# Robot arm for tending press brakes

**Who it is for**
- Sheet-metal shops that bend heavy parts in batches. Two people now hold, turn and follow each sheet by hand.
- They buy through dealers who build the cell around the brake.

**What we want**
- A floor-standing six-axis industrial robot that lifts a sheet from the stack, feeds it to the back gauge, follows the bend and turns the part over.
- 1,500 a year.

**Targets**
- Payload 165 kg, gripper and sheet together.
- Reach 2,650 mm from the turning axis to the wrist centre.
- Off-centre loads up to 920 N m about the first two wrist axes and 460 N m about the last.
- Speed: 105°/s for the three body axes; 130, 130 and 210°/s for the wrist.
- A full ±180° turn on the base, with a solid stop at each end that holds if the control fails.
- Repeatability ±0.3 mm.
- Mass at most 1,500 kg, so that a dealer's forklift can place it.
- The turning body behind the arm stays within 800 mm of the turning axis.

**Where it works**
- Indoors, 0 to 45 °C, two shifts, among scale, dust and oil mist.

**What it must fit**
- Grippers with an ISO 9409-1-125-6-M10 face.
- Our control cabinet: three-phase 200 V motor outputs and 90 V DC brake outputs.
- One 10 mm air line, carried to the tool end.

**Service**
- The arm holds its pose when power fails.
- A dealer's fitter can change any motor on site with hand tools.

**Our shop**
- We build machines and cut our own gears.
- The gear shop cuts straight teeth only, and can't grind or lap them after hardening.

---

## What 165 kg at 2,650 mm asks of each joint

I number the joints J1 (turning) to J6 (tool flange). A load moment of 920 N m puts the load's centre 920/(165 × 9.81) = 0.57 m from J5, which is 350 mm beyond the flange.

The links set the reach. The shoulder is 312 mm ahead of J1, the upper arm is 1,075 mm, and the forearm is 1,280 mm with a 225 mm offset. With the upper arm 75° forward, the wrist centre is at 312 + 1,075 sin 75° + √(225² + 1,280²) = 2,650 mm.

- **J3:** load 3.0, wrist 1.1 and forearm group 0.2 give 4.3 kN m.
- **J2:** with the load at the flange face, load 4.1, wrist 2.0, elbow and forearm 2.2 and upper arm 1.2 give about 9.5 kN m.
- **Turret:** the J2 drive's peak of 11, the balancer's 5.8 and the weight ahead of J1, 2.1, tip it with about 19 kN m.

## Four choices that shape the arm

| Question | Taken | Rejected | Why it loses |
|---|---|---|---|
| Who carries J2's weight? | Spring balancer | Drive alone | 9.5 kN m on a reducer rated 4.41 |
| | | Counterweight | 5.8 kN m at 1 m needs 590 kg, which breaks the 1,500 kg limit |
| Where do the wrist motors sit? | Above the elbow | At the wrist | 39 kg moved 1.2 m out adds 0.46 kN m; J3 would need 4.76 of its 4.6 |
| How is J1 stopped? | Swinging dog | Fixed finger | Finger and lug, each 24 mm wide at a radius of 280, take about 5° from each end |
| How do cables pass J1? | Up its axis | Round the outside | Half a turn round the 680 mm table takes up 1.07 m of loose loop each way |

## Motors and reducers

Two motor sizes serve six joints: 30 N m at stall for J1 to J3 and 12 N m for the wrist. Both run to 4,000 rpm. I take 80% efficiency through the gears.

| Joint | Holds, N m | Reducer rated | Ratio | Motor gives | rpm at full speed |
|---|---|---|---|---|---|
| J1 | – | 4,900 | 170 | 4,070 | 2,970 |
| J2 | see the check | 4,410 | 193 | 4,640 | 3,380 |
| J3 | 4,300 | 4,900 | 193 | 4,640 | 3,380 |
| J4 | 920 | 1,225 | 136 | 1,310 | 2,960 |
| J5 | 920 | 1,000 | 148 | 1,420 | 3,250 |
| J6 | 460 | 600 | 109 | 1,040 | 3,880 |

The J5 and J6 speeds include the turns their motors make to follow the joints before them.

The reducers are bought cycloidal units, whose main bearings also carry the links. Every gear we cut sits ahead of a reducer, so its backlash is divided. At J1, 0.25 mm on a 132.5 mm radius, divided by 41.6, is 0.12 mm at full reach.

## Balancer

The can lies level behind the shoulder and pulls on a crank 245 mm from J2. Three nested springs give 53 N/mm together, 12 kN with the arm upright and 24 kN at 75°. There the lever is 0.243 m, so they return 5.8 kN m. The springs shorten from 556 to 323 mm. Moulded guides keep the slim core spring from buckling, and sealed needle bearings carry both ends.

## Stopping J1 after the full half turn

A dog hangs in a fork under the turret. A lug on the base swings it onto its shoulder, so it stops the arm at 182.5° from either side. J1's peak of 10 kN m at 0.3 m is 33 kN. In a harder overrun the dog bends at its 44 mm waist and is renewed. The fork, pin and lug stay elastic. J2 and J3 stop on rubber buffers.

## Three shafts through the forearm

Spur gears lead from the wrist motors to three concentric shafts. The outer one drives the J4 reducer at the nose. The other two reach J5 and J6 through straight-toothed mitre gears, set with shims. The inner shaft is 20 mm thick and 836 mm between supports. It would whirl at π²/0.836² × 5,120 × 0.005 = 361 rad/s, or 3,450 rpm. It runs at about 2,450, or 2,490 while J4 and J5 turn too. The two inner shafts end in coned hexagons, which find their sockets blind.

## Pieces and how they are made

| Pieces | Material | Process | What it asks of the shape |
|---|---|---|---|
| Base | Cast iron | Sand cast, milled | 1.5° draft, 4 mm machining stock |
| Turret, upper arm, elbow, balancer can and lid, wrist castings | Ductile iron | Sand cast, milled | Core openings, raised seats |
| Forearm, connector box | Aluminium A356 | Sand cast, machined | Washers under the forearm's root screws |
| Gears | 16MnCr5 | Turned, teeth cut, hardened | Teeth thinned for 0.2 to 0.25 mm backlash |
| Forearm shafts, balancer rod | 42CrMo4 | Turned | Rod hard-chromed |
| Tool flange, adapter, fork | C45 | Turned or milled | Plain blocks and rounds |
| Stop dog | S355 | Milled | A waist that yields first |
| Springs | Spring steel | Coiled, ends ground | Sent out for peening and setting |
| Sheet covers, clamps, brackets | DC01 | Laser cut, folded | One bend radius per thickness |
| Clamp liners | NBR | Moulded | Slit, to go round laid cables |
| Gasket, glide sheet | Foam, PP | Die cut | Flat |

Bought parts include the motors, reducers, bearings, seals, screws, plugs and air fittings.

## Cables and air

The cabinet plugs into a closed box behind the base. From there 1.4 m of harness coils loosely round J1 on a plastic sheet, which spreads the half turn over its length. It rises through a 90 mm pipe that also keeps it out of the grease. Four rubber-lined clamps lead it past shoulder and elbow. No motor cable crosses the wrist. A 10 mm air hose runs to a coupling on the forearm.

## Assembly and service

1. Base, pipe, J1 reducer, centre gear, turret, J1 motor and stop.
2. J2 reducer, then the balancer, closed in a press and pinned to the turret.
3. Upper arm, pinned to the balancer while upright, and the J2 motor.
4. Elbow with its reducer, J3 motor, forearm and shafts.
5. Wrist, shimmed on a bench and slid onto the shafts while these turn freely; then its motors.
6. Harness, covers, grease and zeroing.

Each motor leaves with its pinion or input gear after two plugs and four screws. Its brake goes with it, so the arm must be propped first. A prop won't stop the balancer, whose 5.8 kN m at 75° outweighs the empty arm's 9.5 − 4.1 = 5.4, so J2 and J3 each need a bolted lock that holds both ways; the gripper comes off before J3's motor or a wrist motor does. These locks, J2's larger reducer, the air line's last stretch and a boot over the cable pipe aren't in the model that follows yet, and they hold up release.

## Check against the brief

| Target | Verdict |
|---|---|
| 165 kg payload | Missed at J2 when leaning and reaching backward: about 4.5 kN m, 2% over its rating. Forward it needs about 4.15. J2 needs a larger reducer, rated and geared for the 4.41 × 1.15 = 5.1 kN m of off-centre loads. Its ratio must rise to 5,100 / (30 × 0.8) = 213, which takes the motor to 213 × 17.5 = 3,730 rpm; that leaves only 7% for heavier castings, so the arm is to be weighed before the ratio is set |
| Reach 2,650 mm | Met, 2,650 |
| Follows the bend, turns the part over | J4's ±360° covers the half turn, if the air line's loop leaves it that much; following is to be tested at a brake |
| 920 and 460 N m at the wrist | Met at J4, 920 of 1,225, and J6, 460 of 600. J3 needs 4.3 of its 4.6 kN m. J5 has only 80 N m left for the hand's own weight, which takes about 45 kg × 9.81 × 0.1 m = 44 N m. Both margins rest on estimated weights, so forearm, wrist and hand are to be weighed before release. Missed at J2, by about 7% forward and 15% backward |
| Speeds | Met for short moves; the fastest motor turns at 3,880 of 4,000 rpm. Lifting the full load outstretched at full speed takes 4,300 × 1.83 / 0.8 = 9.8 kW at J3 and up to 5,100 × 1.83 / 0.8 = 11.7 kW at J2, from motors rated 5.5 kW, so how often they can do that has to be worked out from their root-mean-square torque over a cycle, then tested |
| ±180° with solid stops | Range met. In an overrun the dog should take up 4.7 kJ within 19°; its yield, from about 43 kN, is to be tested |
| ±0.3 mm | To be tested |
| 1,500 kg | Met, about 1,320 kg, which leaves 180 kg for cables, grease and castings that come out heavy |
| 800 mm tail | Met, about 680 at the can's rear corner |
| Two shifts, 0 to 45 °C, dust and oil | To be tested; gaskets, lip seals and O-rings are in place, but the cable pipe is open at the top, where scale can fall onto the coil. It needs a boot round the harness, which the model lacks so far. The reducers' life has to be worked out from the torques and speeds of a bending cycle |
| ISO flange, cabinet voltages, air line | Flange and voltages met. Air line missed: it ends at a coupling on the forearm, about 460 mm short of the wrist centre, and the gripper's own hose must cover the rest. The line must go on to the flange in a guided loop; how far that lets J4 and J6 turn has to be worked out |
| Holds its pose without power | Spring brake in every motor; to be tested. J2 asks 5,100 / 193 = 26 N m of its brake's 50. The wrist brakes have no torque set yet, and must be ordered to hold 1,225 / 136 = 9 N m |
| Motor change on site | Met with hand tools at J1 and the wrist. Missed at J2 and J3, which aren't safe to open without their locks. These must hold 5.8 kN m at J2 and, with the flange bare, 1.1 + 0.2 = 1.3 kN m at J3; in which poses they engage, and where they bolt to the castings, has to be worked out |
| 1,500 a year | Suits sand casting and milling |

The balancer springs are the part I trust least. Their wire sees about 675 MPa at 75°, and their life depends on peening we can't do ourselves, so a peened set must first survive cycling over its full stroke. If the outer one, the strongest, breaks at 75°, 11.8 of the 24 kN goes with it, and 11.8 × 0.243 = 2.9 kN m more falls on J2. With off-centre loads that makes at most 5.1 + 2.9 = 8.0 kN m, or 8,000 / 193 = 41 N m at the motor, so the brakes of the three large motors are ordered to hold 50 N m. Until J2 has its larger reducer, the controller keeps the arm from reaching out level backward with the full load, and either way with loads far off the flange.

design.py (build123d, millimetres) builds the pieces and their assembly, and ends with product, the parts list, where each made piece names the folder of its shop programs. Its other words: bodies: what moves as one, the first standing still; joins: how the copies of a body hold; joints: a tree, each at 0 in the pose drawn; loops: pins that close a linkage; couples: gears, screws, belts and cables; followers: pushed along until they touch; springs: their two ends; order: each copy with the way it comes from, and how far; show: about six seconds of the product at work; stands: false if it is held, hung or bolted down; mounted: what a wall, door or bench holds; pushed: stays until it is moved on; yearly: how many are made in a year; spec: the ratings, loads, sizes and flows of such a product; drives: what moves each axis; tools: tool points with their payload; harnesses: wires and cables with their ends, holds and runs, cut to length. Part 1 of 4:

FILE: design.py
"""Six-axis industrial robot, 165 kg at 2650 mm. Pieces are drawn with +x ahead, +y to the robot's left and z up."""
import math
from collections import defaultdict, namedtuple
from functools import cache

from build123d import *


# ---------------------------------------------------------------- axes
J2_X, J2_Z, UPPER_ARM, ELBOW_RISE, FOREARM, HAND = 312, 670, 1075, 225, 1280, 215
LEAN, DIP = 25, 62
BEND = 90 - DIP
STOCK, DRAFT = 4, 1.5  # machining stock and draft of the castings
SEAT, PRESS, SNUG = 0.012, 0.01, 0.02  # oversize of a ground seat (k5, m5), undersize of a bore that grips, play of a spigot that centres gears
SLIP, PILOT, LEAD = 0.04, 0.14, 0.5  # play of a close fit and of a cover's pilot, lead-in chamfer
SHIM = 1  # behind a mitre gear it is picked in steps of 0.05, to set the mesh
CORD, GLAND_W, GLAND_DEEP = 2.5, 3, 1.95  # O-rings in faces: squeezed 22%, the gland filled to 84%

# ---------------------------------------------------------------- standard parts
PITCH = {4: 0.7, 5: 0.8, 6: 1, 8: 1.25, 10: 1.5, 12: 1.75, 16: 2, 20: 2.5, 24: 2}
CLEAR = {4: 4.5, 5: 5.5, 6: 6.6, 8: 9, 10: 11, 12: 13.5, 16: 17.5, 20: 22}
HEAD = {4: (7, 3), 5: (8.5, 4), 6: (10, 5), 8: (13, 6), 10: (16, 8), 12: (18, 10), 16: (24, 14), 20: (30, 17)}  # ISO 4762: head, key
CLINCH = {4: (5.4, 7.9, 2)}  # self-clinching nuts: shank, body, height
BONDED = {8: (8.7, 14, 1), 12: (12.7, 19, 1.5)}  # sealing washers
SINK = {5: 10, 6: 11, 8: 15, 10: 18, 12: 20, 16: 26, 20: 33}
BEARINGS = {"6803": (17, 26, 5), "6903": (17, 30, 7), "6003": (17, 35, 10), "6203": (17, 40, 12), "32004": (20, 42, 15), "16006": (30, 55, 9),
            "6907": (35, 55, 10), "6908": (40, 62, 12), "6909": (45, 68, 12), "6824": (120, 150, 16)}  # ISO 15, ISO 355
SEALS = {30: (40, 7), 38: (52, 7), 50: (62, 7), 58: (80, 8), 60: (68, 4), 65: (85, 10)}  # rotary lip seals by their shafts: outside, width
SHIMS = {17: 22, 20: 26, 24: 29, 30: 37, 40: 46, 45: 52, 120: 129}  # shim rings by their shafts: outside
Key = namedtuple("Key", "shaft w h sunk length")  # DIN 6885
MAIN_KEY, WRIST_KEY, SUN_KEY = Key(35, 10, 8, 5, 32), Key(24, 8, 7, 4, 22), Key(120, 8, 7, 4, 22)
OUTER_KEY, MIDDLE_KEY, INNER_KEY, SMALL_KEY = Key(45, 6, 6, 3.5, 20), Key(30, 6, 4, 2.5, 20), Key(17, 5, 5, 3, 25), Key(17, 5, 5, 3, 14)

# Servo motors: z = 0 on the flange, the shaft toward +z.
Plug = namedtuple("Plug", "name kind d rise run")  # rise, run: to where the cable leaves an angled one
MAIN_PLUG, WRIST_PLUG, ENCODER_PLUG = Plug("main power", "M40 9", 46, 26, 64), Plug("power", "M23 6", 28, 16, 40), Plug("encoder", "M17 8", 21, 16, 40)
Motor = namedtuple("Motor", "side plate length spigot pcd screw collar shaft key plug")
MAIN_MOTOR = Motor(174, 18, 215, 114.3, 200, 12, 16, 56, MAIN_KEY, MAIN_PLUG)
WRIST_MOTOR = Motor(130, 12, 155, 110, 145, 8, 12, 46, WRIST_KEY, WRIST_PLUG)
CAP_D, CAP_H, SOCKET_H, SOCKET_BACK = 88, 48, 12, 28

# Two-stage cycloidal reducers: z = 0 on the seat of the case flange, the carrier's face toward +z
Reducer = namedtuple("Reducer", "flange pcd bolts screw body thick spigot back end out carrier bore module sun planet pins gear")
J1_RV = Reducer(520, 485, 24, 16, 450, 35, 8, 35, 138, 160, 380, 106, 2.5, 52, 48, 44, 18)
J2_RV = Reducer(370, 350, 24, 12, 328, 24, 60, -60, 38, 57, 284, 44, 1.75, 20, 74, 52, 14)
J3_RV = Reducer(325, 304, 24, 12, 280, 24, 55, -55, 38, 52, 250, 40, 1.5, 20, 74, 52, 14)
J4_RV = Reducer(221, 204, 16, 8, 186, 18, 12, -12, 52, 56, 160, 36, 1.5, 30, 36, 56, 12)
J5_RV = Reducer(208, 192, 16, 8, 176, 16, 6, -6, 56, 61, 150, 20, 1.5, 20, 40, 40, 12)
J6_RV = Reducer(183, 169, 12, 8, 152, 14, 5, -5, 50, 53, 130, 16, 1.25, 30, 30, 40, 10)
HUB_SEAL, J4_SEAL = 50, 70  # O-rings round the bores of the carriers

# ---------------------------------------------------------------- base and turret
TABLE_R, TABLE_Z, TABLE_LOW, TABLE_TOP, DECK_TOP = 340, 355, 358, 398, 408
BASE_TOP = TABLE_Z - J1_RV.out
FOOT, FOOT_H, BASE_REAR, BASE_ROOF = 640, 38, -345, 152
TUNNEL_W, TUNNEL_H, TUNNEL_Z, BLOCK_W, BLOCK_TOP = 110, 80, 72, 186, 132  # the harness leaves through a block that carries the stop's lug
BOX_W, BOX_H, BOX_DEEP, BOX_Z = 476, 212, 150, 110
PIPE_D, PIPE_BORE, PIPE_FLANGE = 100, 90, 150
J1_MODULE, J1_PINION, J1_WHEEL, J1_GEAR_Z, J1_FACE = 2.5, 26, 106, 356, 22
J1_MOTOR_Y, J1_MOTOR_Z, GEAR_ROOF = -J1_MODULE * (J1_PINION + J1_WHEEL) / 2, 413, 382
CHEEK_R, CHEEK_Y, CHEEK_BACK, J2_MOTOR_Y = 215, 112, -24, -33
PIVOT_X, PIVOT_Z, CAN_Y, EAR_GAP, EAR_T, EAR_R = -375, 690, 135, 160, 32, 72
# The J1 stop: a dog hangs in a fork under the table. A lug of the base swings it onto its shoulder at 182.5 degrees either way.
# It holds the drive's peak of 33 kN. An overrun bends it at its waist, at 43 to 80 kN, which takes up 4.7 kJ within 19 degrees;
# it is then renewed. Pin, fork and lug stay elastic meanwhile
DOG_X, DOG_Z, DOG_L, DOG_T, DOG_WAIST, DOG_SWING, DOG_PIN, LUG_TOP = 295, 316, 168, 32, 44, 21, 25, 200
FORK_L, FORK_W, FORK_H, FORK_FLOOR, FORK_SUNK = 204, 64, 82, 14, 6

# ---------------------------------------------------------------- upper arm and balancer
ARM_Y, ARM_EDGE, ARM_WALL = 250, 18, 16
SHOULDER_R, SHOULDER_IN, SHOULDER_SEAT, ELBOW_R, ELBOW_IN, ELBOW_SEAT = 195, 156, 196, 170, 185, 222
CRANK_X, CRANK_Z, LUG_R = -245, 15, 54
RIB_W, HUB_R, GROOVE_W, GROOVE_DEEP = 40, 48, 70, 46
COVER_W, COVER_FROM, COVER_TO, LOW_CLAMP, HIGH_CLAMP = 150, 350, 590, 280, 735
CAN_R, CAN_BORE, CAN_SIDE, CAN_REAR, CAN_FRONT = 143, 133, 157, -258, 305
LID_HALF, LID_FLAT, LID_T, LID_BOSS = 150, 92, 40, 42  # the lid is a square with cut corners
ROD_D, PIN_D, PIN_BODY, PIN_CAP, EYE_R, EYE_W, EYE_SHANK = 36, 42, 60, 94, 42, 40, 78
ROD_LENGTH, SPRING_SEAT, NEEDLE_D, NEEDLE_W, BUSH_T = 555, 333, 55, 20, 12
THRUST_T, PIVOT_PLAY, EYE_PLAY, KEEPER_D, KEEPER_T = 2, 0.1, 0.25, 52, 6  # bronze washers locate can and eye, with this play a side
Spring = namedtuple("Spring", "wire outer coils free")
# Together 53 N/mm: 12 kN upright and 24 kN at 75 degrees, where 15% of their travel is left; the J2 buffer is flat 55 mm before they are solid.
# The wire sees 300 to 340 MPa upright, 580 at 60 degrees and 675 at most at 75.
# They are wound in alternate hands and ground square at both ends, then sent out to be shot-peened and set solid once.
OUTER_SPRING, INNER_SPRING, CORE_SPRING = Spring(23, 258, 8.5, 780), Spring(18, 204, 11, 800), Spring(15, 160, 14, 750)
# On lid and plate a ridge centres the outer and the inner spring, and a guide the core spring
RIDGE_OUT, RIDGE_IN, RIDGE_H = OUTER_SPRING.outer - 2 * OUTER_SPRING.wire - 1, INNER_SPRING.outer + 1, 8
GUIDE_HUB, GUIDE_L, GUIDE_T, HUB_D, HUB_H, PLATE_HUB = 121, 140, 3, 114, 12, 32
END_STOCK = 0.1  # the last pass of the wheel takes it off each end of a spring

# ---------------------------------------------------------------- elbow and forearm
RING_R, RING_Y, RING_BACK, J3_MOTOR_Y = 180, 143, 50, 3
MOTOR_X, ROOT_X, NOSE_X, ROOT_R, TUBE_R, TUBE_WALL = 160, 270, 975, 125, 70, 12
BOSS_X, BOSS_TOP = (420, 590, 820), 86
SPUR = 2  # module of the wrist's spur gears
Stage = namedtuple("Stage", "pinion wheel angle start end")  # teeth, the motor's bearing from +y, the faces along the forearm
J4_STAGE, J5_STAGE, J6_STAGE = Stage(37, 74, 142, 236, 254), Stage(29, 53, 56, 212, 230), Stage(27, 42, 250, 190, 207)
INNER_BEARING_X, MIDDLE_BEARING_X, REAR_BEARING_X, FRONT_BEARING_X = 221, 262, 297, 908
J4_HUB, J5_HUB, J6_HUB, SUN_HUB = 65, 50, 30, 58  # lip seals run on them
MIDDLE_END, INNER_END = 1062, 1075  # the inner shaft runs at up to 2450 rpm, and would whirl at 3450
# Both end in a hexagon with a cone, which a funnel of its socket catches up to 4 off centre, the middle shaft first
MIDDLE_HEX, INNER_HEX, HEX_PLAY, HEX_CONE = 27, 11, 0.06, (4, 7)
J3_RANGE, J3_STOP_R, J3_STOP_Y, J3_STOP_H, NOTCH = (-65, 170), 214, 116, 60, 32  # NOTCH: degrees from the upper arm's middle to its stop faces

# ---------------------------------------------------------------- wrist, from its centre
ADAPTER_X = NOSE_X + J4_RV.out - FOREARM
NECK_X, NECK_R, WRIST_R = ADAPTER_X + 20, 46, 93
J5_Y, HEAD_R, HEAD_Y, BOSS_Y, BOSS_D = -68, 58, 45, 67, 50
RACE_D, RACE_W, CUP_D, CUP_W = 60, 20, 68, 12  # the needle bearing opposite the J5 reducer: C0 32 kN, for 12.5 at the peak of J4
PLATE_T, PLATE_R, PLATE_SUNK = 34, 85, 4
PLATE_Y = J5_Y - J5_RV.out + PLATE_SUNK
BRIDGE_X, BRIDGE_FACE, J6_X, CASE_R, CASE_IN, CASE_Y = 95, 126, 144, 68, 49, 128
LAY_PINION, LAY_WHEEL, LAY_FROM, LAY_TO = 34, 58, 113, 125
J5_BEARINGS, J6_BEARINGS, CROSS_BEARINGS, LAY_BEARINGS = (40, 194), (25, 195), (28, 45), (53, 127)  # where each begins along its shaft
TAIL_D, TAIL_END, THREAD_END, J6_END = 38, 247, 220, 227  # of the mitre pinions
LAY_Y = SPUR * (LAY_PINION + LAY_WHEEL) / 2
Mitre = namedtuple("Mitre", "module teeth face")
J5_MITRE, J6_MITRE, SIDE_MITRE = Mitre(2.5, 26, 11), Mitre(2.5, 16, 8), Mitre(2.5, 18, 9)
TOOL_D, TOOL_PCD, TOOL_RECESS = 160, 125, 80  # ISO 9409-1-125-6-M10


# ================================================================ drawing aids
def facing(way, x=0, y=0, z=0, turn=0):
    """The plane through a point that looks along an axis."""
    normal = Vector(*[(way[1] == axis) * (1 if way[0] == "+" else -1) for axis in "XYZ"])
    across = Vector(0, 1, 0) if way[1] == "X" else Vector(1, 0, 0)
    return Plane((x, y, z), across.rotate(Axis((0, 0, 0), normal), turn), normal)


def polar(r, angle):
    return r * math.cos(math.radians(angle)), r * math.sin(math.radians(angle))


def ring(pcd, count, start=None):
    return [polar(pcd / 2, (180 / count if start is None else start) + 360 * k / count) for k in range(count)]


def grid(xs, ys):
    return [(x, y) for x in xs for y in ys]


def groups(*rows):
    """Bolts in three groups, over the posts of a reducer's carrier. rows: radius, count, angle between them."""
    return [polar(r, post + step * (k - (count - 1) / 2)) for post in (30, 150, 270) for r, count, step in rows for k in range(count)]


def outline(corners):
    """A face from corners (x, y) or (x, y, radius)."""
    runs = []
    for before, here, after in zip(corners[-1:] + corners[:-1], corners, corners[1:] + corners[:1]):
        p = Vector(*here[:2])
        if len(here) < 3:
            runs.append((p,))
            continue
        u, v = (Vector(*before[:2]) - p).normalized(), (Vector(*after[:2]) - p).normalized()
        half = math.acos(u.dot(v)) / 2
        leg, rise = here[2] / math.tan(half), here[2] / math.sin(half) - here[2]
        runs.append((p + u * leg, p + (u + v).normalized() * rise, p + v * leg))
    return joined(runs)


def belt(circles, grow=0):
    """A face whose edge runs anticlockwise round circles (x, y, radius); a negative radius is a hollow."""
    circles = [(Vector(x, y), r + grow) for x, y, r in circles]
    normals = [math.degrees(math.atan2((b - a).Y, (b - a).X) - math.acos((ra - rb) / (b - a).length))
               for (a, ra), (b, rb) in zip(circles, circles[1:] + circles[:1])]
    runs = []
    for (centre, r), come, go in zip(circles, normals[-1:] + normals[:-1], normals):
        sweep = (go - come) % 360 if r > 0 else -((come - go) % 360)
        runs.append([centre + Vector(*polar(r, come + sweep * f)) for f in (0, 0.5, 1)])
    return joined(runs)


def joined(runs):
    """A face from points and three-point arcs, with lines between them."""
    edges = []
    for run, following in zip(runs, runs[1:] + runs[:1]):
        if len(run) == 3:
            edges.append(Edge.make_three_point_arc(*run))
        if (following[0] - run[-1]).length > 1e-6:
            edges.append(Edge.make_line(run[-1], following[0]))
    face = Face(Wire(edges))
    return face if face.normal_at().Z > 0 else -face


def oblong(w, h, r, x=0, y=0):
    return outline([(x - w / 2, y - h / 2, r), (x + w / 2, y - h / 2, r), (x + w / 2, y + h / 2, r), (x - w / 2, y + h / 2, r)])


def spun(profile, plane=Plane.XY):
    """The solid of a half section [(r, z), ...] about a plane's normal."""
    return plane.location * Solid.revolve(Plane.XZ * outline(profile), 360, Axis.Z)


def turned(profile, plane=Plane.XY, mode=Mode.ADD):
    revolve(plane.location * (Plane.XZ * outline(profile)), Axis(plane.origin, plane.z_dir), mode=mode)


def sleeve(bore, d, start, end):
    return [(bore / 2, start), (d / 2, start), (d / 2, end), (bore / 2, end)]


def stepped(outside, inside=None, lead=LEAD):
    """A half section from [z, d, z, d, ..., z], outside and inside, with a chamfer on each outer corner."""
    def chain(steps):
        return [(d / 2, z) for a, d, b in zip(steps[::2], steps[1::2], steps[2::2]) for z in (a, b)]
    return eased(chain(outside) + chain(inside or [outside[0], 0, outside[-1]])[::-1], lead)


def eased(points, lead=LEAD):
    """Chamfers the square outer corners of an anticlockwise half section."""
    out = []
    for a, p, b in zip(points[-1:] + points[:-1], points, points[1:] + points[:1]):
        u, v = Vector(*a) - Vector(*p), Vector(*b) - Vector(*p)
        if p[0] > 0 and abs(u.dot(v)) < 1e-6 and u.cross(v).Z < 0 and min(u.length, v.length) > 2.2 * lead:
            out += [(p[0] + w.X * lead, p[1] + w.Y * lead) for w in (u.normalized(), v.normalized())]
        else:
            out.append(p)
    return out


def coned(section, *corners):
    """Gives chamfered corners of a half section other leads. corners: r, z, and the lead's width and length."""
    for r, z, wide, long in corners:
        section = [p if math.dist(p, (r, z)) > 1.01 else (r + math.copysign(wide, p[0] - r), z) if p[1] == z else (r, z + math.copysign(long, p[1] - z)) for p in section]
    return section


def slab(face, plane, thick, edge=0, taper=0, both=True):
    """An extrusion with rounded rims."""
    with BuildPart() as part:
        extrude(plane * face, thick, dir=plane.z_dir, taper=taper)
        ends = part.faces().filter_by(plane).sort_by(Axis(plane.origin, plane.z_dir))
        if edge:
            fillet(ends[-1].edges() + (ends[0].edges() if both else []), edge)
    return part.part


# Machined features. Each stands on a plane that looks at the tool, and clears the metal from "over" above it down to "depth".
Bore = namedtuple("Bore", "plane d depth island over lead", defaults=(0, 0, STOCK + 4, None))  # lead: depth of the chamfered mouth of a fit
Pocket = namedtuple("Pocket", "plane face depth over", defaults=(0, STOCK + 4))
Flat = namedtuple("Flat", "plane face depth over", defaults=(0, STOCK + 4))  # open on all sides
Holes = namedtuple("Holes", "plane spots d depth thread sink over ream funnel", defaults=(0, None, 0, False, 0))  # funnel: a countersink of 90 degrees


def tapped(plane, spots, size, thread, **more):
    return Holes(plane, spots, size, thread + 3 * PITCH[size], thread, **more)


def cleared(plane, spots, size, depth, sunk=None, **more):
    return Holes(plane, spots, CLEAR[size], depth, sink=None if sunk is None else (SINK[size], sunk), **more)


def gland(plane, bore, sunk=0):
    """The recess for an O-ring round a bore or pilot."""
    return Bore(plane, bore + 2 * GLAND_W, sunk + GLAND_DEEP)


def housing(number):
    """Size for size (K6), so that only the inner ring takes up clearance."""
    return BEARINGS[number][1]


def past(number, start):
    """Where a bearing ends."""
    return start + BEARINGS[number][2]


def tap_drill(size):
    return round(size - PITCH[size] + 0.01, 1)


def machine(features):
    """Cuts faces, seats, pockets and holes from the part that is being built."""
    for f in features:
        if isinstance(f, Bore):
            r, inner = f.d / 2, f.island / 2
            wall = [(r, f.over)] if f.lead is None or inner else [(r, -f.lead - LEAD), (r + LEAD, -f.lead), (r, -f.lead), (r, f.over)]
            core = [(inner, f.over)] if f.lead is None or not inner else [(inner, f.over), (inner, -f.lead), (inner - LEAD, -f.lead), (inner, -f.lead - LEAD)]
            turned([(inner, -f.depth), (r, -f.depth), *wall, *core], f.plane, Mode.SUBTRACT)
        elif isinstance(f, Holes):
            r, core = f.d / 2, (tap_drill(f.d) if f.thread else f.d) / 2
            shape = [(0, -f.depth - core * math.tan(math.radians(20))), (core, -f.depth)]
            shape += [(core, -f.thread), (r, -f.thread)] if f.thread else []
            mouth = [(r, r - f.funnel / 2), (f.funnel / 2, 0)] if f.funnel else [(r, f.over)]
            shape += [(r, -f.sink[1]), (f.sink[0] / 2, -f.sink[1]), (f.sink[0] / 2, f.over)] if f.sink else mouth
            hole = spun(shape + [(0, f.over)])
            add([f.plane.location * Pos(x, y) * hole for x, y in f.spots], mode=Mode.SUBTRACT)
        else:
            extrude(f.plane.offset(-f.depth) * f.face, f.depth + f.over, dir=f.plane.z_dir, mode=Mode.SUBTRACT)


def case_bolts(rv):
    return ring(rv.pcd, rv.bolts)


def motor_bolts(motor):
    return ring(motor.pcd, 4)


def crank_radius(rv):
    return rv.module * (rv.sun + rv.planet) / 2


def ratio(rv):
    return 1 + rv.pins * rv.planet / rv.sun


def motor_spot(stage):
    return polar(SPUR * (stage.pinion + stage.wheel) / 2, stage.angle)


# ================================================================ base
J1_BOLTS = [(Vector(1.1 * crank_radius(J1_RV), side).rotate(Axis.Z, post)) for post in (30, 150, 270) for side in (-38, 0, 38)]
J1_BOLTS = [(v.X, v.Y) for v in J1_BOLTS]
ANCHORS = grid((-275, 275), (-205, 205)) + grid((-205, 205), (-275, 275))
BASE_LIFTS, BASE_PINS = grid((-130, 130), (-290, 290)), grid((-296, 296), (160,))  # for transport brackets, and dowels to the floor plate
PIPE_BOLTS, BOX_BOLTS, BASE_EARTH = ring(132, 4), grid((-76, 76), (-64, 4)), (-76, -30)
BASE_SEAT, BASE_BACK = facing("+Z", z=BASE_TOP, turn=180), Plane((BASE_REAR, 0, BOX_Z), (0, -1, 0), (-1, 0, 0))
TRAY, TRAY_R, TRAY_BOLTS = facing("-Z", z=12), 262, ring(506, 6)  # the cover, and a plastic sheet on which the harness glides
BASE_CUTS = [
    Flat(facing("-Z"), oblong(FOOT + 74, FOOT + 20, 10)),
    Bore(facing("-Z"), 2 * TRAY_R + 2, TRAY.origin.Z),
    tapped(TRAY, TRAY_BOLTS, 6, 14),
    Bore(BASE_SEAT.offset(6), 450),
    Bore(BASE_SEAT, J1_RV.carrier, lead=-6),
    Bore(BASE_SEAT, PIPE_FLANGE, 12, lead=0),
    gland(BASE_SEAT, PIPE_D, 12),
    Bore(BASE_SEAT, PIPE_D, 19),
    tapped(BASE_SEAT, J1_BOLTS, 20, 52),
    tapped(BASE_SEAT.offset(-12), PIPE_BOLTS, 6, 14),
    Holes(facing("-Z"), ANCHORS, 24, FOOT_H + 1),
    tapped(facing("-Z"), BASE_LIFTS, 20, FOOT_H + 6),
    Holes(facing("-Z"), BASE_PINS, 16, FOOT_H + 3, ream=True),
    *[Bore(facing("+Z", x, y, FOOT_H), 42, 2, over=2) for x, y in ANCHORS],
    Flat(BASE_BACK, oblong(BLOCK_W + 26, 170, 10, y=-45), over=STOCK + 6),
    tapped(BASE_BACK, [*BOX_BOLTS, BASE_EARTH], 8, 18),
]


@cache
def base_blank():
    with BuildPart() as part:
        add(slab(oblong(FOOT, FOOT, 70), facing("+Z", z=-STOCK), FOOT_H + STOCK, 6, DRAFT, False))
        turned([(0, 10), (290, 10), (290, FOOT_H - 1), (262, FOOT_H + 1, 25), (218, 160, 40), (216, BASE_TOP + 6 + STOCK), (0, BASE_TOP + 6 + STOCK)])
        add(slab(oblong(200, BLOCK_W, 8, x=BASE_REAR + 94.5), facing("+Z", z=-STOCK), BLOCK_TOP + STOCK, 5, 1.2, False))
        for angle in (45, 135, 225, 315):
            rib = [Plane.XY.offset(z) * oblong(length, wide, 7, x=190 + length / 2) for z, length, wide in ((FOOT_H - 2, 190, 24), (158, 24, 17))]
            loft([Rot(0, 0, angle) * section for section in rib])
        loft([Plane.XY.offset(z) * oblong(length, wide, 4, x=35 - DOG_X) for z, length, wide in ((BLOCK_TOP - 6, 160, 102), (LUG_TOP, 154, 24))])  # the lug of the J1 stop
    return part.part


@cache
def base_room():
    """Open to the floor, to the rear and up the J1 axis"""
    with BuildPart() as part:
        turned([(0, -40), (241, -40), (243, -STOCK), (242, FOOT_H, 30), (202, BASE_ROOF, 20), (47, BASE_ROOF, 18), (45, BASE_TOP + 50), (0, BASE_TOP + 50)])
        extrude(facing("-X", -120, 0, TUNNEL_Z) * oblong(TUNNEL_W, TUNNEL_H, 30), 285)
    return part.part


def make_base():
    with BuildPart() as part:
        add(base_blank())
        add(base_room(), mode=Mode.SUBTRACT)
        machine(BASE_CUTS)
    return part.part


# ================================================================ turret
TABLE, J1_MOUNT = facing("-Z", z=TABLE_Z), facing("+Z", 0, J1_MOTOR_Y, J1_MOTOR_Z)
CHEEK, J2_MOUNT = facing("+Y", J2_X, CHEEK_Y, J2_Z), facing("-Y", J2_X, J2_MOTOR_Y, J2_Z)
EAR_BOSS = 10
EAR_OUT = EAR_GAP + EAR_T + EAR_BOSS
EARS = [facing("+Y", PIVOT_X, CAN_Y + EAR_OUT, PIVOT_Z), facing("-Y", PIVOT_X, CAN_Y - EAR_OUT, PIVOT_Z)]
TABLE_BOLTS = [(x, y) for x, y in case_bolts(J1_RV) if not (x > 0 and -100 < y < 135) and not (x < 0 and -80 < y < 0)]
TABLE_SEAT, DECK = facing("+Z", z=TABLE_TOP), facing("+Z", z=DECK_TOP)
CAP_BOLTS = ring(77, 4)
J1_PORTS = tapped(DECK, [(-130, -130), (-130, 130)], 12, 31)  # grease in and out
J2_PORTS = Holes(J2_MOUNT, [(105, 0), (0, 105)], 12, 66, 18)
TURRET_CLAMP = facing("+Z", 50, 175, DECK_TOP, turn=-15)
CLAMP_BOLTS = [(-46, 0), (46, 0)]
DECK_CLAMP, SMALL_BOLTS = facing("+Z", 140, -105, DECK_TOP, turn=200), [(-31, 0), (31, 0)]
PIPE_TIE_SEAT, TIE_BOLTS = facing("+Z", -22, 0, DECK_TOP), [(-62, 0), (-78, 0)]
TURRET_LIFTS = [polar(302, angle) for angle in (45, 210, 315)]  # for eyebolts
FORK_SEAT, FORK_BOLTS = facing("-Z", DOG_X, 0, TABLE_LOW + FORK_SUNK, turn=90), grid((-84, 84), (0,))
EAR_FACE, DATA_PAD = facing("+Y", 0, CAN_Y + EAR_GAP + EAR_T, 0), (-262, -540)
BUFFER_H = 15
J2_STOPS = [Plane(Pos(J2_X, 78, J2_Z) * Rot(0, lean, 0) * Pos(side * (flank + BUFFER_H), 0, along) * Rot(0, -90 * side, 0))
            for lean, side, flank, along in ((77, 1, 128, 232), (-62, -1, 122, 256))]  # just beyond the range
TURRET_CUTS = [
    Bore(TABLE, J1_RV.flange + 12),
    Bore(TABLE, J1_RV.body, J1_RV.spigot + 1, lead=0),
    Bore(TABLE, 410, GEAR_ROOF - TABLE_Z),
    Bore(TABLE, housing("6824") + SLIP, GEAR_ROOF + 16.2 - TABLE_Z, lead=GEAR_ROOF - TABLE_Z),
    Bore(TABLE, 138, GEAR_ROOF + 18 - TABLE_Z),
    Bore(TABLE, 120, DECK_TOP + STOCK + 1 - TABLE_Z, lead=GEAR_ROOF + 18 - TABLE_Z),
    Bore(facing("-Z", 0, J1_MOTOR_Y, TABLE_Z), MAIN_MOTOR.spigot, J1_MOTOR_Z + STOCK + 1 - TABLE_Z),
    cleared(TABLE, [(x, -y) for x, y in TABLE_BOLTS], 16, J1_MOTOR_Z + STOCK - TABLE_Z),
    Pocket(FORK_SEAT, oblong(FORK_L + 0.4, FORK_W + 0.4, 26), over=FORK_SUNK + STOCK),
    Holes(FORK_SEAT, FORK_BOLTS, 16, 29, 25),
    Bore(CHEEK, 2 * CHEEK_R + 4),
    Bore(CHEEK, J2_RV.body, J2_RV.spigot + 1, lead=0),
    tapped(CHEEK, case_bolts(J2_RV), 12, 24),
    tapped(CHEEK, [polar(200, a) for a in (-45, -30, -15, 0, 15, 30)], 10, 16),  # for limit switch dogs
    Bore(J2_MOUNT, 256),
    Bore(J2_MOUNT, MAIN_MOTOR.spigot, 12, lead=0),
    tapped(J2_MOUNT, motor_bolts(MAIN_MOTOR), 12, 22),
    J2_PORTS,
    *[cut for ear in EARS for cut in (Bore(ear, 116), Bore(ear, PIN_BODY, EAR_T + EAR_BOSS + 2, lead=0), tapped(ear, CAP_BOLTS, 6, 14))],
]
J1_PAD = Flat(J1_MOUNT, oblong(190, 190, 20))
BOLT_SEATS = [Bore(facing("+Z", x, y, TABLE_TOP), SINK[16], 3, over=J1_MOTOR_Z + STOCK - TABLE_TOP) for x, y in TABLE_BOLTS]
TURRET_DRILLED = [tapped(J1_MOUNT, motor_bolts(MAIN_MOTOR), 12, 22), J1_PORTS,
                  tapped(TURRET_CLAMP, CLAMP_BOLTS, 8, 14), tapped(DECK_CLAMP, SMALL_BOLTS, 8, 14), tapped(PIPE_TIE_SEAT, TIE_BOLTS, 6, 13),
                  tapped(TABLE_SEAT, TURRET_LIFTS, 20, TABLE_TOP - TABLE_LOW + 6), tapped(EAR_FACE, grid((-170, -130), (-510,)), 8, 14),
                  *[tapped(stop, [(0, 0)], 10, 18) for stop in J2_STOPS], tapped(facing("+X", J2_X + CHEEK_R - 3, 10, J2_Z), [(0, 0)], 10, 16)]


def ear(front):
    """One of the two walls that carry the balancer."""
    circles = [(front - 15, TABLE_Z + 20, 15), (front - 60, 500, 60), (PIVOT_X, PIVOT_Z, EAR_R), (-515, 440, -203), (-293, TABLE_Z + 20, 15)]
    return slab(belt(circles), facing("-Y", y=EAR_T / 2), EAR_T, 8)


@cache
def turret_table():
    with BuildPart() as part:
        with BuildSketch() as plan:
            Circle(TABLE_R)
            add(oblong(314, 2 * (EAR_GAP + EAR_T) + 14, 24, x=-157, y=CAN_Y))
            fillet([v for v in plan.vertices() if abs(math.hypot(v.X, v.Y) - TABLE_R) < 0.01 and v.X < 0], 60)
        add(slab(plan.face(), facing("+Z", z=TABLE_LOW), TABLE_TOP - TABLE_LOW, 5, DRAFT, False))
        turned([(0, -5), (J1_RV.flange / 2 + 5, -5), (J1_RV.flange / 2 + 1, STOCK), (0, STOCK)], TABLE)
        turned([(0, TABLE_TOP - 5), (232, TABLE_TOP - 5), (222, DECK_TOP, 6), (0, DECK_TOP)])
        add(slab(oblong(184, 184, 22), J1_MOUNT.offset(-20), 20 + STOCK, 0, DRAFT))
    return part.part


@cache
def turret_cheek():
    with BuildPart() as part:
        back, pad = CHEEK_BACK - CHEEK_Y, J2_MOTOR_Y - CHEEK_Y - STOCK
        turned([(0, pad), (122, pad), (128, back + 32, 10), (180, back + 32, 10), (186, back, 8), (CHEEK_R - 4, back, 14), (CHEEK_R, STOCK), (0, STOCK)], CHEEK)
        (a, b), (c, d) = [[(p.X, p.Z) for p in (stop.from_local_coords((side * 26, 0)), stop.from_local_coords((-side * 110, 0)))]
                          for stop, side in zip(J2_STOPS, (1, -1))]
        foot = [(105, TABLE_Z + 6, 10), (335, TABLE_Z + 6, 30), (a[0] - 12, a[1] - 62, 40), (*a, 10), (*b, 10), (*d, 10), (*c, 10), (c[0] - 4, c[1] - 34, 20), (105, 520, 80)]
        add(slab(outline(foot), facing("-Y", y=CHEEK_Y - 9), 58, 7))
        for x in (J2_X - 125, J2_X - 35):  # gussets under the motor
            add(slab(outline([(-85, TABLE_TOP - 12, 8), (70, TABLE_TOP - 12, 8), (70, 540, 8), (10, 540, 8)]), facing("+X", x), 24, 5))
    return part.part


@cache
def turret_ears():
    with BuildPart() as part:
        for side, front, plane in zip((1, -1), (90, -85), EARS):
            add(Pos(0, CAN_Y + side * (EAR_GAP + EAR_T / 2)) * ear(front))
            turned([(0, -EAR_BOSS - 2), (63, -EAR_BOSS - 2), (50, STOCK), (0, STOCK)], plane)
            add(slab(oblong(30, EAR_T - 12, 3), facing("+Z", PIVOT_X + 44, CAN_Y + side * (EAR_GAP + EAR_T / 2), PIVOT_Z + 36), 34, 2, DRAFT, False))  # a pad for the fixture
        extrude(EAR_FACE.offset(-1) * oblong(84, 92, 8, *DATA_PAD), 4, taper=20)
    return part.part


@cache
def turret_rooms():
    """The grease baths of J1 and J2, as cast"""
    roof, floor = GEAR_ROOF - TABLE_Z - STOCK, J2_RV.back - J2_RV.gear - 8
    j1 = spun([(0, 40), (200, 40), (202, STOCK), (200, -roof, 6), (56, -roof), (53, -90), (0, -90)], TABLE)
    j2 = spun([(0, 40), (161, 40), (156, floor, 8), (62, floor, 12), (52, J2_MOTOR_Y - CHEEK_Y + 14), (52, -190), (0, -190)], CHEEK)
    return j1, j2


def make_turret():
    with BuildPart() as part:
        add([turret_table(), turret_cheek(), turret_ears()])
        add(turret_rooms(), mode=Mode.SUBTRACT)
        machine([*TURRET_CUTS, J1_PAD, *BOLT_SEATS, *TURRET_DRILLED])
    return part.part


# ================================================================ upper arm
ARM_OUTLINE = [(0, 0, SHOULDER_R), (620, 330, -500), (1318, 680, -1200), (0, UPPER_ARM, ELBOW_R),
               (-1308, 650, -1200), (-216, 270, -100), (CRANK_X, CRANK_Z, LUG_R)]
ARM_FLANK = [(26, -300), (26, 0), (28, 260), (72, 520), (133, 780), (142, 950), (142, 1400)]
J2_SMALL, J2_LARGE = groups((128, 7, 9.5)), groups((101, 2, 17), (73, 2, 23))
J3_SMALL, J3_LARGE = groups((114, 6, 11.5)), groups((86, 2, 19))
SHOULDER_FACE, ELBOW_FACE = facing("+Y", y=SHOULDER_SEAT), facing("+Y", 0, ELBOW_SEAT, UPPER_ARM, turn=180)
SHOULDER_BACK, ELBOW_BACK = facing("-Y", y=SHOULDER_IN), facing("-Y", 0, ELBOW_IN, UPPER_ARM)
CRANK = facing("+Y", CRANK_X, ARM_Y - 3, CRANK_Z)
COVER, COVER_BOLTS = facing("+Y", 0, ARM_Y, (COVER_FROM + COVER_TO) / 2), grid((-60, 60), (-100, 100))
ARM_CLAMPS = [facing("+Y", 0, ARM_Y, z) for z in (LOW_CLAMP, HIGH_CLAMP)]
CORE_HOLES = (400, 540)  # under the cable cover
ARM_LIFTS = [facing("+Y", 177, ARM_Y, -20), facing("+Y", 0, ARM_Y, 918)]  # for eyebolts
NOTCHES = [Rot(0, 0, side * NOTCH - 90) * oblong(130, 76, 12, 222, side * 38) for side in (1, -1)]  # the J3 buffers meet their sides


def bolt_pockets(radius):
    """Three sectors between the ribs of a round end."""
    with BuildSketch() as sketch:
        Circle(radius, align=Align.CENTER)
        Circle(HUB_R, mode=Mode.SUBTRACT)
        with PolarLocations(radius / 2, 3):
            Rectangle(radius + 10, RIB_W, mode=Mode.SUBTRACT)
        fillet(sketch.vertices(), 14)
    return [Rot(0, 0, 90) * face for face in sketch.faces()]


ARM_CUTS = [
    Pocket(SHOULDER_BACK, belt([(0, 0, SHOULDER_R + 12), (CRANK_X, CRANK_Z, LUG_R + 12)])),
    Bore(SHOULDER_BACK, J2_RV.carrier, CHEEK_Y + J2_RV.out - SHOULDER_IN, lead=0),
    Bore(ELBOW_BACK, 2 * ELBOW_R + 8),
    Bore(ELBOW_BACK, J3_RV.carrier, RING_Y + J3_RV.out - ELBOW_IN, lead=0),
    *[Pocket(ELBOW_BACK.offset(STOCK + 1), face, over=48) for face in NOTCHES],
    gland(SHOULDER_BACK, HUB_SEAL, CHEEK_Y + J2_RV.out - SHOULDER_IN),
    gland(ELBOW_BACK, HUB_SEAL, RING_Y + J3_RV.out - ELBOW_IN),
    *[Pocket(SHOULDER_FACE, face, over=ARM_Y - SHOULDER_SEAT) for face in bolt_pockets(143)],
    *[Pocket(ELBOW_FACE, face, over=ARM_Y + STOCK - ELBOW_SEAT) for face in bolt_pockets(130)],
    Bore(CRANK, PIN_CAP + 2),
    Bore(CRANK, PIN_BODY, ARM_Y - SHOULDER_IN - 2, lead=0),
    cleared(SHOULDER_FACE, J2_SMALL, 12, 28), cleared(SHOULDER_FACE, J2_LARGE, 16, 28),
    cleared(ELBOW_FACE, J3_SMALL, 12, 28), cleared(ELBOW_FACE, J3_LARGE, 16, 28),
    tapped(CRANK, CAP_BOLTS, 6, 14),
    tapped(COVER, COVER_BOLTS, 6, 12),
    tapped(COVER, grid((-76, 76), (-150, 190)), 10, 14),  # for the brackets of a tool's hoses
    *[tapped(plane, CLAMP_BOLTS, 8, 14) for plane in ARM_CLAMPS],
    *[tapped(plane, [(0, 0)], 12, 22) for plane in ARM_LIFTS],
]


def arm_flank(wall=0):
    """What lies beyond the arm's inner side, which bellies out above the shoulder."""
    side = Edge.make_spline([(y + wall, z, 0) for y, z in ARM_FLANK])
    corners = [side @ 1, (-50, ARM_FLANK[-1][1]), (-50, ARM_FLANK[0][1]), side @ 0]
    section = Face(Wire([side, *(Edge.make_line(a, b) for a, b in zip(corners, corners[1:]))]))
    return Solid.extrude(facing("+X", -400) * section, (800, 0, 0))


def arm_groove(grow=0):
    """The cable's bed along the outer face."""
    floor = ARM_Y - GROOVE_DEEP - grow
    line = [(ARM_Y + 20, LOW_CLAMP - 55 - 3 * grow), (floor, LOW_CLAMP + 85, 150), (floor, HIGH_CLAMP - 85, 150), (ARM_Y + 20, HIGH_CLAMP + 55 + 3 * grow)]
    with BuildPart() as part:
        extrude(facing("+X", -100) * outline(line), 200)
        add(slab(oblong(GROOVE_W + 2 * grow + 6, 1000, 20, y=500), facing("-Y", y=ARM_Y + 30), 100, taper=4), mode=Mode.INTERSECT)
    return part.part


def arm_ends(wall=0):
    """Cuts the room for the turret's cheek and the elbow's drum."""
    for plane, clear in ((SHOULDER_BACK, CHEEK_R + 8 + wall), (ELBOW_BACK, RING_R + 10 + wall)):
        turned([(0, STOCK - wall), (clear, STOCK - wall, 14 + wall), (clear + 22, 140), (0, 140)], plane, Mode.SUBTRACT)


@cache
def arm_blank():
    with BuildPart() as part:
        extrude(facing("-Y", y=ARM_Y) * belt(ARM_OUTLINE), 215, taper=DRAFT)
        add(arm_flank(), mode=Mode.SUBTRACT)
        rims = [e for e in part.edges() if abs(e.tangent_at(0.5).Y) < 0.5 and not (e.geom_type == GeomType.LINE and abs(e.tangent_at(0.5).X) > 0.999)]
        fillet(rims, ARM_EDGE)
        arm_ends()
        turned([(0, -ARM_EDGE), (15, -ARM_EDGE), (13.5, 0, 2), (0, 0)], ARM_LIFTS[0])
        turned([(0, -9), (134, -9, 4), (138, STOCK), (0, STOCK)], SHOULDER_BACK, Mode.SUBTRACT)
        lug = [SHOULDER_BACK.offset(z) * outline([(-420, -200), (-100, -200), (-100, 120), (-128 + ease, 190), (-128 + ease, 300), (-420, 300)]) for z, ease in ((STOCK, 0), (140, 8))]
        loft(lug, ruled=True, mode=Mode.SUBTRACT)
        with BuildSketch(SHOULDER_BACK.offset(STOCK)):  # lightens the crank
            SlotArc(Edge.make_circle(182, start_angle=132, end_angle=202), 38)
        extrude(amount=-48, taper=4, mode=Mode.SUBTRACT)
        add(arm_groove(), mode=Mode.SUBTRACT)
        for z, r, deep in ((0, 160, 32), (UPPER_ARM, 143, 12)):  # dished faces, each with its hub
            dish = [(0, 3 - deep), (24, 3 - deep, 3), (28, 8 - deep, 3), (37, 8 - deep, 3), (42, -deep, 3), (r - 9, -deep, 5), (r, 1), (0, 1)]
            turned(dish, facing("+Y", 0, ARM_Y, z), Mode.SUBTRACT)
    return part.part


@cache
def arm_room():
    """The hollow of the beam"""
    with BuildPart() as part:
        plan = [(-160, 180, 20), (124, 180, 20), (98, 300, 200), (96, 740, 200), (110, 862, 40), (78, 912, 20), (-78, 912, 20), (-105, 868, 40), (-86, 720, 200), (-90, 250, 80)]
        add(slab(outline(plan), facing("-Y", y=ARM_Y - ARM_WALL - 6), 200, 12))
        add([arm_flank(ARM_WALL), arm_groove(ARM_WALL + 4)], mode=Mode.SUBTRACT)
        arm_ends(ARM_WALL + 2)
        for z in CORE_HOLES:
            extrude(facing("+Y", 0, 170, z) * oblong(50, 80, 24), 120, taper=2)
    return part.part


def make_upper_arm():
    with BuildPart() as part:
        add(arm_blank())
        add(arm_room(), mode=Mode.SUBTRACT)
        machine(ARM_CUTS)
    return part.part


# ================================================================ balancer can: z along the rod, from the pivot
CAN_MOUTH, CAN_END = facing("+Z", z=CAN_FRONT), facing("-Z", z=CAN_REAR)
CAN_SIDES = [facing("+Y", y=CAN_SIDE), facing("-Y", y=-CAN_SIDE)]
LID_BOLTS, END_BOLTS = grid((-133, 133), (-84, 84)) + grid((-84, 84), (-133, 133)), ring(112, 4)
LID_SWEEP = 2 * math.ceil(math.hypot(LID_HALF, LID_FLAT)) + 8
CAN_LIFT = tapped(facing("-X", -CAN_R - 14, 0, 90), [(0, 0)], 10, 16)  # for an eyebolt
CAN_CUTS = [
    Bore(CAN_MOUTH, LID_SWEEP),
    Bore(CAN_MOUTH, 2 * (CAN_BORE + STOCK), 8, lead=0),
    tapped(CAN_MOUTH, LID_BOLTS, 12, 21),
    Bore(CAN_END, 150),
    tapped(CAN_END, END_BOLTS, 6, 11),
    *[cut for side in CAN_SIDES for cut in (Bore(side, 104), Bore(side, NEEDLE_D - PRESS, NEEDLE_W, lead=0), Bore(side, PIN_D + 3, 30))],
]


def lid_outline(ridge=0):
    """ridge: the draft of two sides, from a parting on the x axis."""
    a, b = LID_HALF, LID_FLAT
    half = [(b, -a), (a, -b), *[(a + ridge, 0)] * bool(ridge), (a, b), (b, a)]
    return outline([(side * x, side * y, 20)[:3 if y else 2] for side in (1, -1) for x, y in half])


@cache
def can_blank():
    with BuildPart() as part:
        turned([(0, CAN_REAR - STOCK - 1), (68, CAN_REAR - 3), (72, CAN_REAR + 2), (CAN_R, CAN_REAR + 8, 30), (CAN_R, CAN_FRONT - 66, 6), (CAN_R + 5, CAN_FRONT - 60, 6),
                (CAN_R + 5, CAN_FRONT - 34, 3), (LID_SWEEP / 2, CAN_FRONT - 30), (LID_SWEEP / 2, CAN_FRONT + 1.5), (CAN_BORE - 3, CAN_FRONT + 4.5), (0, CAN_FRONT + 4.5)])
        extrude(lid_outline(2), CAN_FRONT + 10, both=True, mode=Mode.INTERSECT)
        for side in CAN_SIDES:
            turned([(0, -30), (56, -30), (44, 3), (0, 3)], side)
        turned([(0, -20), (24, -20), (13, 0, 3), (0, 0)], CAN_LIFT.plane)
    return part.part


@cache
def can_room():
    return spun([(0, CAN_REAR - 60), (42, CAN_REAR - 58), (42, CAN_REAR + 19, 5), (CAN_BORE, CAN_REAR + 19, 16), (CAN_BORE, CAN_FRONT - 6),
                 (CAN_BORE - 8, CAN_FRONT), (CAN_BORE - 8, CAN_FRONT + 80), (0, CAN_FRONT + 84)])


def make_balancer_can():
    with BuildPart() as part:
        add(can_blank())
        add(can_room(), mode=Mode.SUBTRACT)
        machine([*CAN_CUTS, CAN_LIFT])
    return part.part


# ================================================================ elbow housing
STAGES = (J4_STAGE, J5_STAGE, J6_STAGE)
RING, J3_MOUNT, ROOT = facing("+Y", y=RING_Y), facing("-Y", y=J3_MOTOR_Y), facing("+X", ROOT_X, 0, ELBOW_RISE)
MOUNTS = [facing("-X", MOTOR_X, y, ELBOW_RISE + z) for y, z in map(motor_spot, STAGES)]
ROOT_BOLTS, ROOT_PILOT = ring(220, 12), 160
J3_PORTS = tapped(facing("-Y", y=RING_BACK), [(-120, 0), (0, -120)], 12, 25, sink=(24, 2), over=2)
GEAR_INLET = Holes(facing("+Z", 215, -20, ELBOW_RISE + 131), [(0, 0)], 12, 60, 20, (24, 2), 2)
GEAR_OUTLET = Holes(facing("-Y", 212, -106, ELBOW_RISE - 52), [(0, 0)], 12, 52, 20, (24, 2), 12)
J3_STOP_SEAT = facing("+Y", y=J3_STOP_Y, turn=sum(J3_RANGE) / 2 - 90)
J3_STOP_HALF = 180 - (J3_RANGE[1] - J3_RANGE[0]) / 2 - NOTCH - 6  # its buffers meet the arm 2 degrees beyond the range
J3_STOP_BOLTS, J3_STOP_PINS = [polar(J3_STOP_R, a) for a in (-7, 3, 13)], [polar(J3_STOP_R, a) for a in (-2, 8)]


def j3_stop_outline(grow, corner):
    with BuildSketch() as sketch:
        Circle(J3_STOP_R + 20 + grow)
        Circle(J3_STOP_R - 20 - grow, mode=Mode.SUBTRACT)
        add(outline([(0, 0), *(polar(400, side * (J3_STOP_HALF + grow / 3)) for side in (-1, 1))]), mode=Mode.INTERSECT)
        fillet(sketch.vertices(), corner)
    return sketch.face()


ELBOW_CUTS = [
    Bore(RING, 2 * RING_R + 4),
    Pocket(J3_STOP_SEAT, j3_stop_outline(3, 11), over=3),
    tapped(J3_STOP_SEAT, J3_STOP_BOLTS, 16, 23),
    Holes(J3_STOP_SEAT, J3_STOP_PINS, 10, 22, ream=True),
    Bore(RING, J3_RV.body, J3_RV.spigot + 1, lead=0),
    tapped(RING, case_bolts(J3_RV), 12, 24),
    tapped(RING, [polar(171, a) for a in (-90, -70, -50, -30, -10, 10)], 8, 12),  # for limit switch dogs
    Flat(J3_MOUNT, oblong(186, 186, 20)),
    Bore(J3_MOUNT, MAIN_MOTOR.spigot, 12, lead=0),
    tapped(J3_MOUNT, motor_bolts(MAIN_MOTOR), 12, 22),
    J3_PORTS, GEAR_INLET, GEAR_OUTLET,
    Bore(ROOT, 2 * ROOT_R + 10),
    gland(ROOT, ROOT_PILOT),
    Bore(ROOT, ROOT_PILOT, ROOT_X - J6_STAGE.start + 4, lead=GLAND_DEEP),
    Flat(facing("-X", MOTOR_X, 0, ELBOW_RISE), outline([(-155, -137), (114, -137), (114, 0), (44, 0), (44, 132), (-92, 132), (-92, 0), (-155, 0)])),
    *[cut for mount, stage in zip(MOUNTS, STAGES) for cut in (
        Bore(mount, WRIST_MOTOR.spigot, 10, lead=0),
        Bore(mount, SPUR * (stage.pinion + 2) + 8, stage.end - MOTOR_X + (14 if stage is J6_STAGE else 3)),
        tapped(mount, motor_bolts(WRIST_MOTOR), 8, 15))],
]
ROOT_BOLTS = [p for p in ROOT_BOLTS if math.dist(p, motor_spot(J4_STAGE)) > 55]  # none over the J4 pinion
ELBOW_CUTS.append(tapped(ROOT, ROOT_BOLTS, 12, 23))
WEB_Y, WEB_SLOPE = 118, [Vector(125, 100, -122), Vector(ROOT_X - 8, 100, 50)]
SHELF_X, SHELF_Y, SHELF_Z, SHELF_TURN = 191, 178, 228, -45
SHELF, SHELF_BOLTS = Plane((SHELF_X, WEB_Y, SHELF_Z), (0, 0, 1), (0, 1, 0)), grid((-26,), (-6, 32))
GUARD, GUARD_BOLTS = facing("+Z", -14, 128, RING_R + 2, turn=90), grid((-56,), (8, 32))
WEB_EDGE = Plane(WEB_SLOPE[0] * 0.32 + WEB_SLOPE[1] * 0.68, WEB_SLOPE[1] - WEB_SLOPE[0], Vector(0, 1, 0).cross(WEB_SLOPE[1] - WEB_SLOPE[0]))
REGULATOR, REGULATOR_BOLTS = WEB_EDGE.offset(6), [(-37, 0), (37, 0)]
ELBOW_DRILLED = [tapped(SHELF, SHELF_BOLTS, 8, 15), tapped(GUARD, GUARD_BOLTS, 6, 13), tapped(REGULATOR, REGULATOR_BOLTS, 6, 12)]


@cache
def elbow_drum():
    with BuildPart() as part:
        back = RING_BACK - RING_Y
        turned([(0, back), (RING_R - 3, back, 18), (RING_R, STOCK), (0, STOCK)], RING)
        add(slab(oblong(182, 182, 22), J3_MOUNT.offset(-52), 52 + STOCK, 0, DRAFT))
        web = [(60, -60, 10), *((p.X, p.Z, 30) for p in WEB_SLOPE), (ROOT_X - 8, 215, 10), (MOTOR_X + 8, 215, 10), (MOTOR_X + 8, 168, 20), (40, 168, 10)]
        add(slab(outline(web), facing("-Y", y=WEB_Y), 36, 6))
        add(slab(belt([(176, -29, 7), (241, 54, 7)]), facing("-Y", y=WEB_Y + 7), 16, 4))  # a rib along the web's edge
        extrude(GUARD * oblong(70, 86, 8, x=-37), -24)
        extrude(REGULATOR * oblong(104, 30, 6), -14)
        add(slab(outline([(60, -40, 10), (ROOT_X - 14, 95, 20), (ROOT_X - 14, 135, 10), (MOTOR_X + 14, 135, 10), (MOTOR_X + 14, 84, 10), (60, 40, 10)]), facing("-Y", y=58), 36, 6))
    return part.part


@cache
def elbow_gearcase():
    with BuildPart() as part:
        spots = [motor_spot(stage) for stage in STAGES]
        with BuildSketch() as pads:
            for y, z in spots:
                add(oblong(WRIST_MOTOR.side + 6, WRIST_MOTOR.side + 4, 14, y, z))
            Circle(60)
        extrude(facing("+X", MOTOR_X + 1, 0, ELBOW_RISE) * pads.face(), 25)
        extrude([mount.offset(-2) * oblong(WRIST_MOTOR.side - 2, WRIST_MOTOR.side - 2, 22) for mount in MOUNTS], 2 + STOCK)
        shell = belt([(*spots[1], 62), (*spots[0], 62), (-6, -6, 112), (6, -6, 112)])
        add(slab(shell, facing("+X", MOTOR_X + 6, 0, ELBOW_RISE), ROOT_X - MOTOR_X - 9, 12))
        turned([(0, -34), (ROOT_R - 12, -34), (ROOT_R, -22, 8), (ROOT_R, STOCK), (0, STOCK)], ROOT)
    return part.part


@cache
def elbow_rooms():
    """The grease baths of J3 and of the wrist's spur gears, as cast"""
    floor = J3_RV.back - J3_RV.gear - 8
    j3 = spun([(0, 40), (134, 40), (136, STOCK), (133, floor, 6), (60, floor, 12), (53, J3_MOTOR_Y - RING_Y + 14), (51, -180), (0, -180)], RING)
    with BuildPart() as gears:
        turned(sleeve(0, ROOT_PILOT - 2 * STOCK, J6_STAGE.start - ROOT_X, 40), ROOT)
        for mount, stage in zip(MOUNTS, STAGES):
            turned(sleeve(0, SPUR * (stage.pinion + 2), MOTOR_X - stage.end + 1, 40), mount)
    return j3, gears.part


def make_elbow_housing():
    with BuildPart() as part:
        add([elbow_drum(), elbow_gearcase()])
        add(elbow_rooms(), mode=Mode.SUBTRACT)
        machine(ELBOW_CUTS + ELBOW_DRILLED)
    return part.part


# ================================================================ forearm: x from the elbow
ALONG = facing("+X")
FORE_ROOT, NOSE, ROOT_T, NOSE_T = facing("-X", ROOT_X), facing("+X", NOSE_X), 22, 34
ROOT_WASHER = (13, 24, 2.5)  # hardened: they spread the screws' load on the aluminium
BOSSES, FRONT_SEAL_X = facing("+Z", z=BOSS_TOP), past("6909", FRONT_BEARING_X) + 2
J4_PORTS = [Holes(facing(way, NOSE_X - 20).offset(J4_RV.flange / 2), [(0, 0)], 8, 33, 20, (15, 5), 1) for way in ("+Z", "-Z")]

ROOT_BACK = Bore(facing("+X", ROOT_X + ROOT_T), 2 * ROOT_R + 2, island=194)
FOREARM_CUTS = [
    Bore(FORE_ROOT.offset(6), ROOT_PILOT + 20),
    Bore(FORE_ROOT, 2 * ROOT_R + 10, island=ROOT_PILOT - SNUG, over=14, lead=-6),
    Bore(FORE_ROOT.offset(6), *SEALS[J4_HUB], lead=0),
    Bore(FORE_ROOT, housing("6909"), past("6909", REAR_BEARING_X) - ROOT_X, lead=SEALS[J4_HUB][1] - 6),
    Bore(NOSE, J4_RV.flange + 10),
    Bore(NOSE, J4_RV.body, J4_RV.spigot + 1, lead=0),
    Bore(NOSE, 160, 29),
    Bore(NOSE, SEALS[SUN_HUB][0], NOSE_X - FRONT_SEAL_X, lead=29),
    Bore(NOSE, housing("6909"), NOSE_X - FRONT_BEARING_X + 0.5, lead=NOSE_X - FRONT_SEAL_X),  # room for the warm tube to grow
    tapped(NOSE, case_bolts(J4_RV), 8, 24),
    cleared(FORE_ROOT, [(y, -z) for y, z in ROOT_BOLTS], 12, ROOT_T + 1),
    tapped(BOSSES, [(x, 0) for x in BOSS_X], 8, 14),
    *J4_PORTS,
]


@cache
def forearm_blank():
    with BuildPart() as part:
        nose = J4_RV.flange / 2
        turned([(0, ROOT_X - 8), (83, ROOT_X - 8), (84, ROOT_X - 2), (ROOT_R, ROOT_X - 2), (ROOT_R, ROOT_X + ROOT_T + 2), (100, ROOT_X + ROOT_T + 2),
                (TUBE_R + 2, ROOT_X + 60, 36), (TUBE_R + 2, ROOT_X + 76, 3), (TUBE_R + 7, ROOT_X + 81, 4), (TUBE_R + 7, ROOT_X + 97, 4), (TUBE_R, ROOT_X + 104, 4),
                (TUBE_R, NOSE_X - 119, 4), (TUBE_R + 7, NOSE_X - 112, 4), (TUBE_R + 7, NOSE_X - 96, 4), (TUBE_R + 2, NOSE_X - 91, 3), (TUBE_R + 2, NOSE_X - 74, 36), (98, NOSE_X - NOSE_T - 6, 20),
                (nose, NOSE_X - NOSE_T, 5), (nose, NOSE_X + 2), (0, NOSE_X + 2)], ALONG)
        for x in BOSS_X:
            turned([(0, -24), (22, -24), (15, 0, 3), (0, 0)], facing("+Z", x, 0, BOSS_TOP))
    return part.part


@cache
def forearm_room():
    r = TUBE_R - TUBE_WALL
    return spun([(0, ROOT_X - 72), (29, ROOT_X - 70), (29, REAR_BEARING_X + 18, 4), (r, REAR_BEARING_X + 22, 18), (r, FRONT_BEARING_X - 16, 18), (29, FRONT_BEARING_X - 10, 4),
                 (29, NOSE_X - 27), (76, NOSE_X - 25, 5), (76, NOSE_X + 60), (0, NOSE_X + 63)], ALONG)


def make_forearm():
    with BuildPart() as part:
        add(forearm_blank())
        add(forearm_room(), mode=Mode.SUBTRACT)
        machine([*FOREARM_CUTS, ROOT_BACK])
    return part.part


# ================================================================ wrist castings, from the wrist centre
NECK, J5_SEAT, WRIST_BOSS = facing("-X", NECK_X), facing("-Y", y=J5_Y), facing("+Y", y=BOSS_Y)
NECK_BOLTS, NECK_T = ring(166, 16), 14
CARTRIDGE_D, CARTRIDGE_LAND, COLLAR_D, COLLAR_BOLTS, HEAD_FLOOR = 78, 108, 106, ring(92, 6), 32
NECK_BACK = Bore(facing("+X", NECK_X + NECK_T), 2 * WRIST_R + 2, island=148)
J5_PORTS = [Holes(facing(way, 0, 10).offset(HEAD_R + 2), [(0, 0)], 8, 24, 20, (15, 3), 2) for way in ("+Z", "-Z")]
WRIST_CUTS = [
    *J5_PORTS,
    Bore(NECK, 2 * WRIST_R + 10),
    gland(NECK, COLLAR_D),
    Bore(NECK, COLLAR_D, 6),
    Bore(NECK, CARTRIDGE_D, CARTRIDGE_LAND + 1, lead=6),
    tapped(NECK.offset(-6), COLLAR_BOLTS, 5, 14),
    cleared(NECK, NECK_BOLTS, 8, NECK_T + 1),
    Bore(J5_SEAT, J5_RV.flange + 6),
    Bore(J5_SEAT, J5_RV.body, J5_RV.spigot + 1, lead=0),
    Bore(J5_SEAT, 154, 21),
    Bore(J5_SEAT, 88, HEAD_FLOOR - J5_Y),
    Bore(J5_SEAT, housing("32004"), past("32004", CROSS_BEARINGS[0]) - J5_Y, lead=HEAD_FLOOR - J5_Y),
    tapped(J5_SEAT, case_bolts(J5_RV), 8, 15),
    Bore(WRIST_BOSS, 86),
    Bore(WRIST_BOSS, 116, RACE_W, island=BOSS_D + 2 * SEAT, lead=0),
    Bore(WRIST_BOSS, housing("32004"), BOSS_Y - CROSS_BEARINGS[1], lead=0),
    Bore(WRIST_BOSS, 36, BOSS_Y - CROSS_BEARINGS[1] + 3),
]


@cache
def wrist_blank():
    with BuildPart() as part:
        back = NECK_X + NECK_T + 2
        turned([(0, NECK_X - 2), (WRIST_R, NECK_X - 2), (WRIST_R, back), (77, back), (74.5, back + 4), (63, back + 8, 8), (60, NECK_X + 48, 40),
                (NECK_R, NECK_X + 76, 40), (NECK_R, -20), (0, -20)], ALONG)
        rim = J5_RV.flange / 2
        turned([(0, J5_Y - 2), (rim, J5_Y - 2), (rim, J5_Y + 22, 5), (HEAD_R + 4, J5_Y + 36, 14), (HEAD_R, HEAD_Y - 4, 10), (34, HEAD_Y), (33, HEAD_Y + 5), (29, HEAD_Y + 7), (28, BOSS_Y + 3), (0, BOSS_Y + 4)], facing("+Y"))
        gusset = belt([(-57, 0, 7), (-42, 0, 12)])  # from the neck's flare to the rim
        extrude(facing("+X", back + 5) * gusset, -back - rim + 5)
        for turn in (0, 180):  # flat pads on the flare
            extrude(Rot(turn, 0, 0) * Pos(NECK_X + 40, 0, 42) * Rot(0, 12, 0) * oblong(52, 58, 11), 20, taper=15)
    return part.part
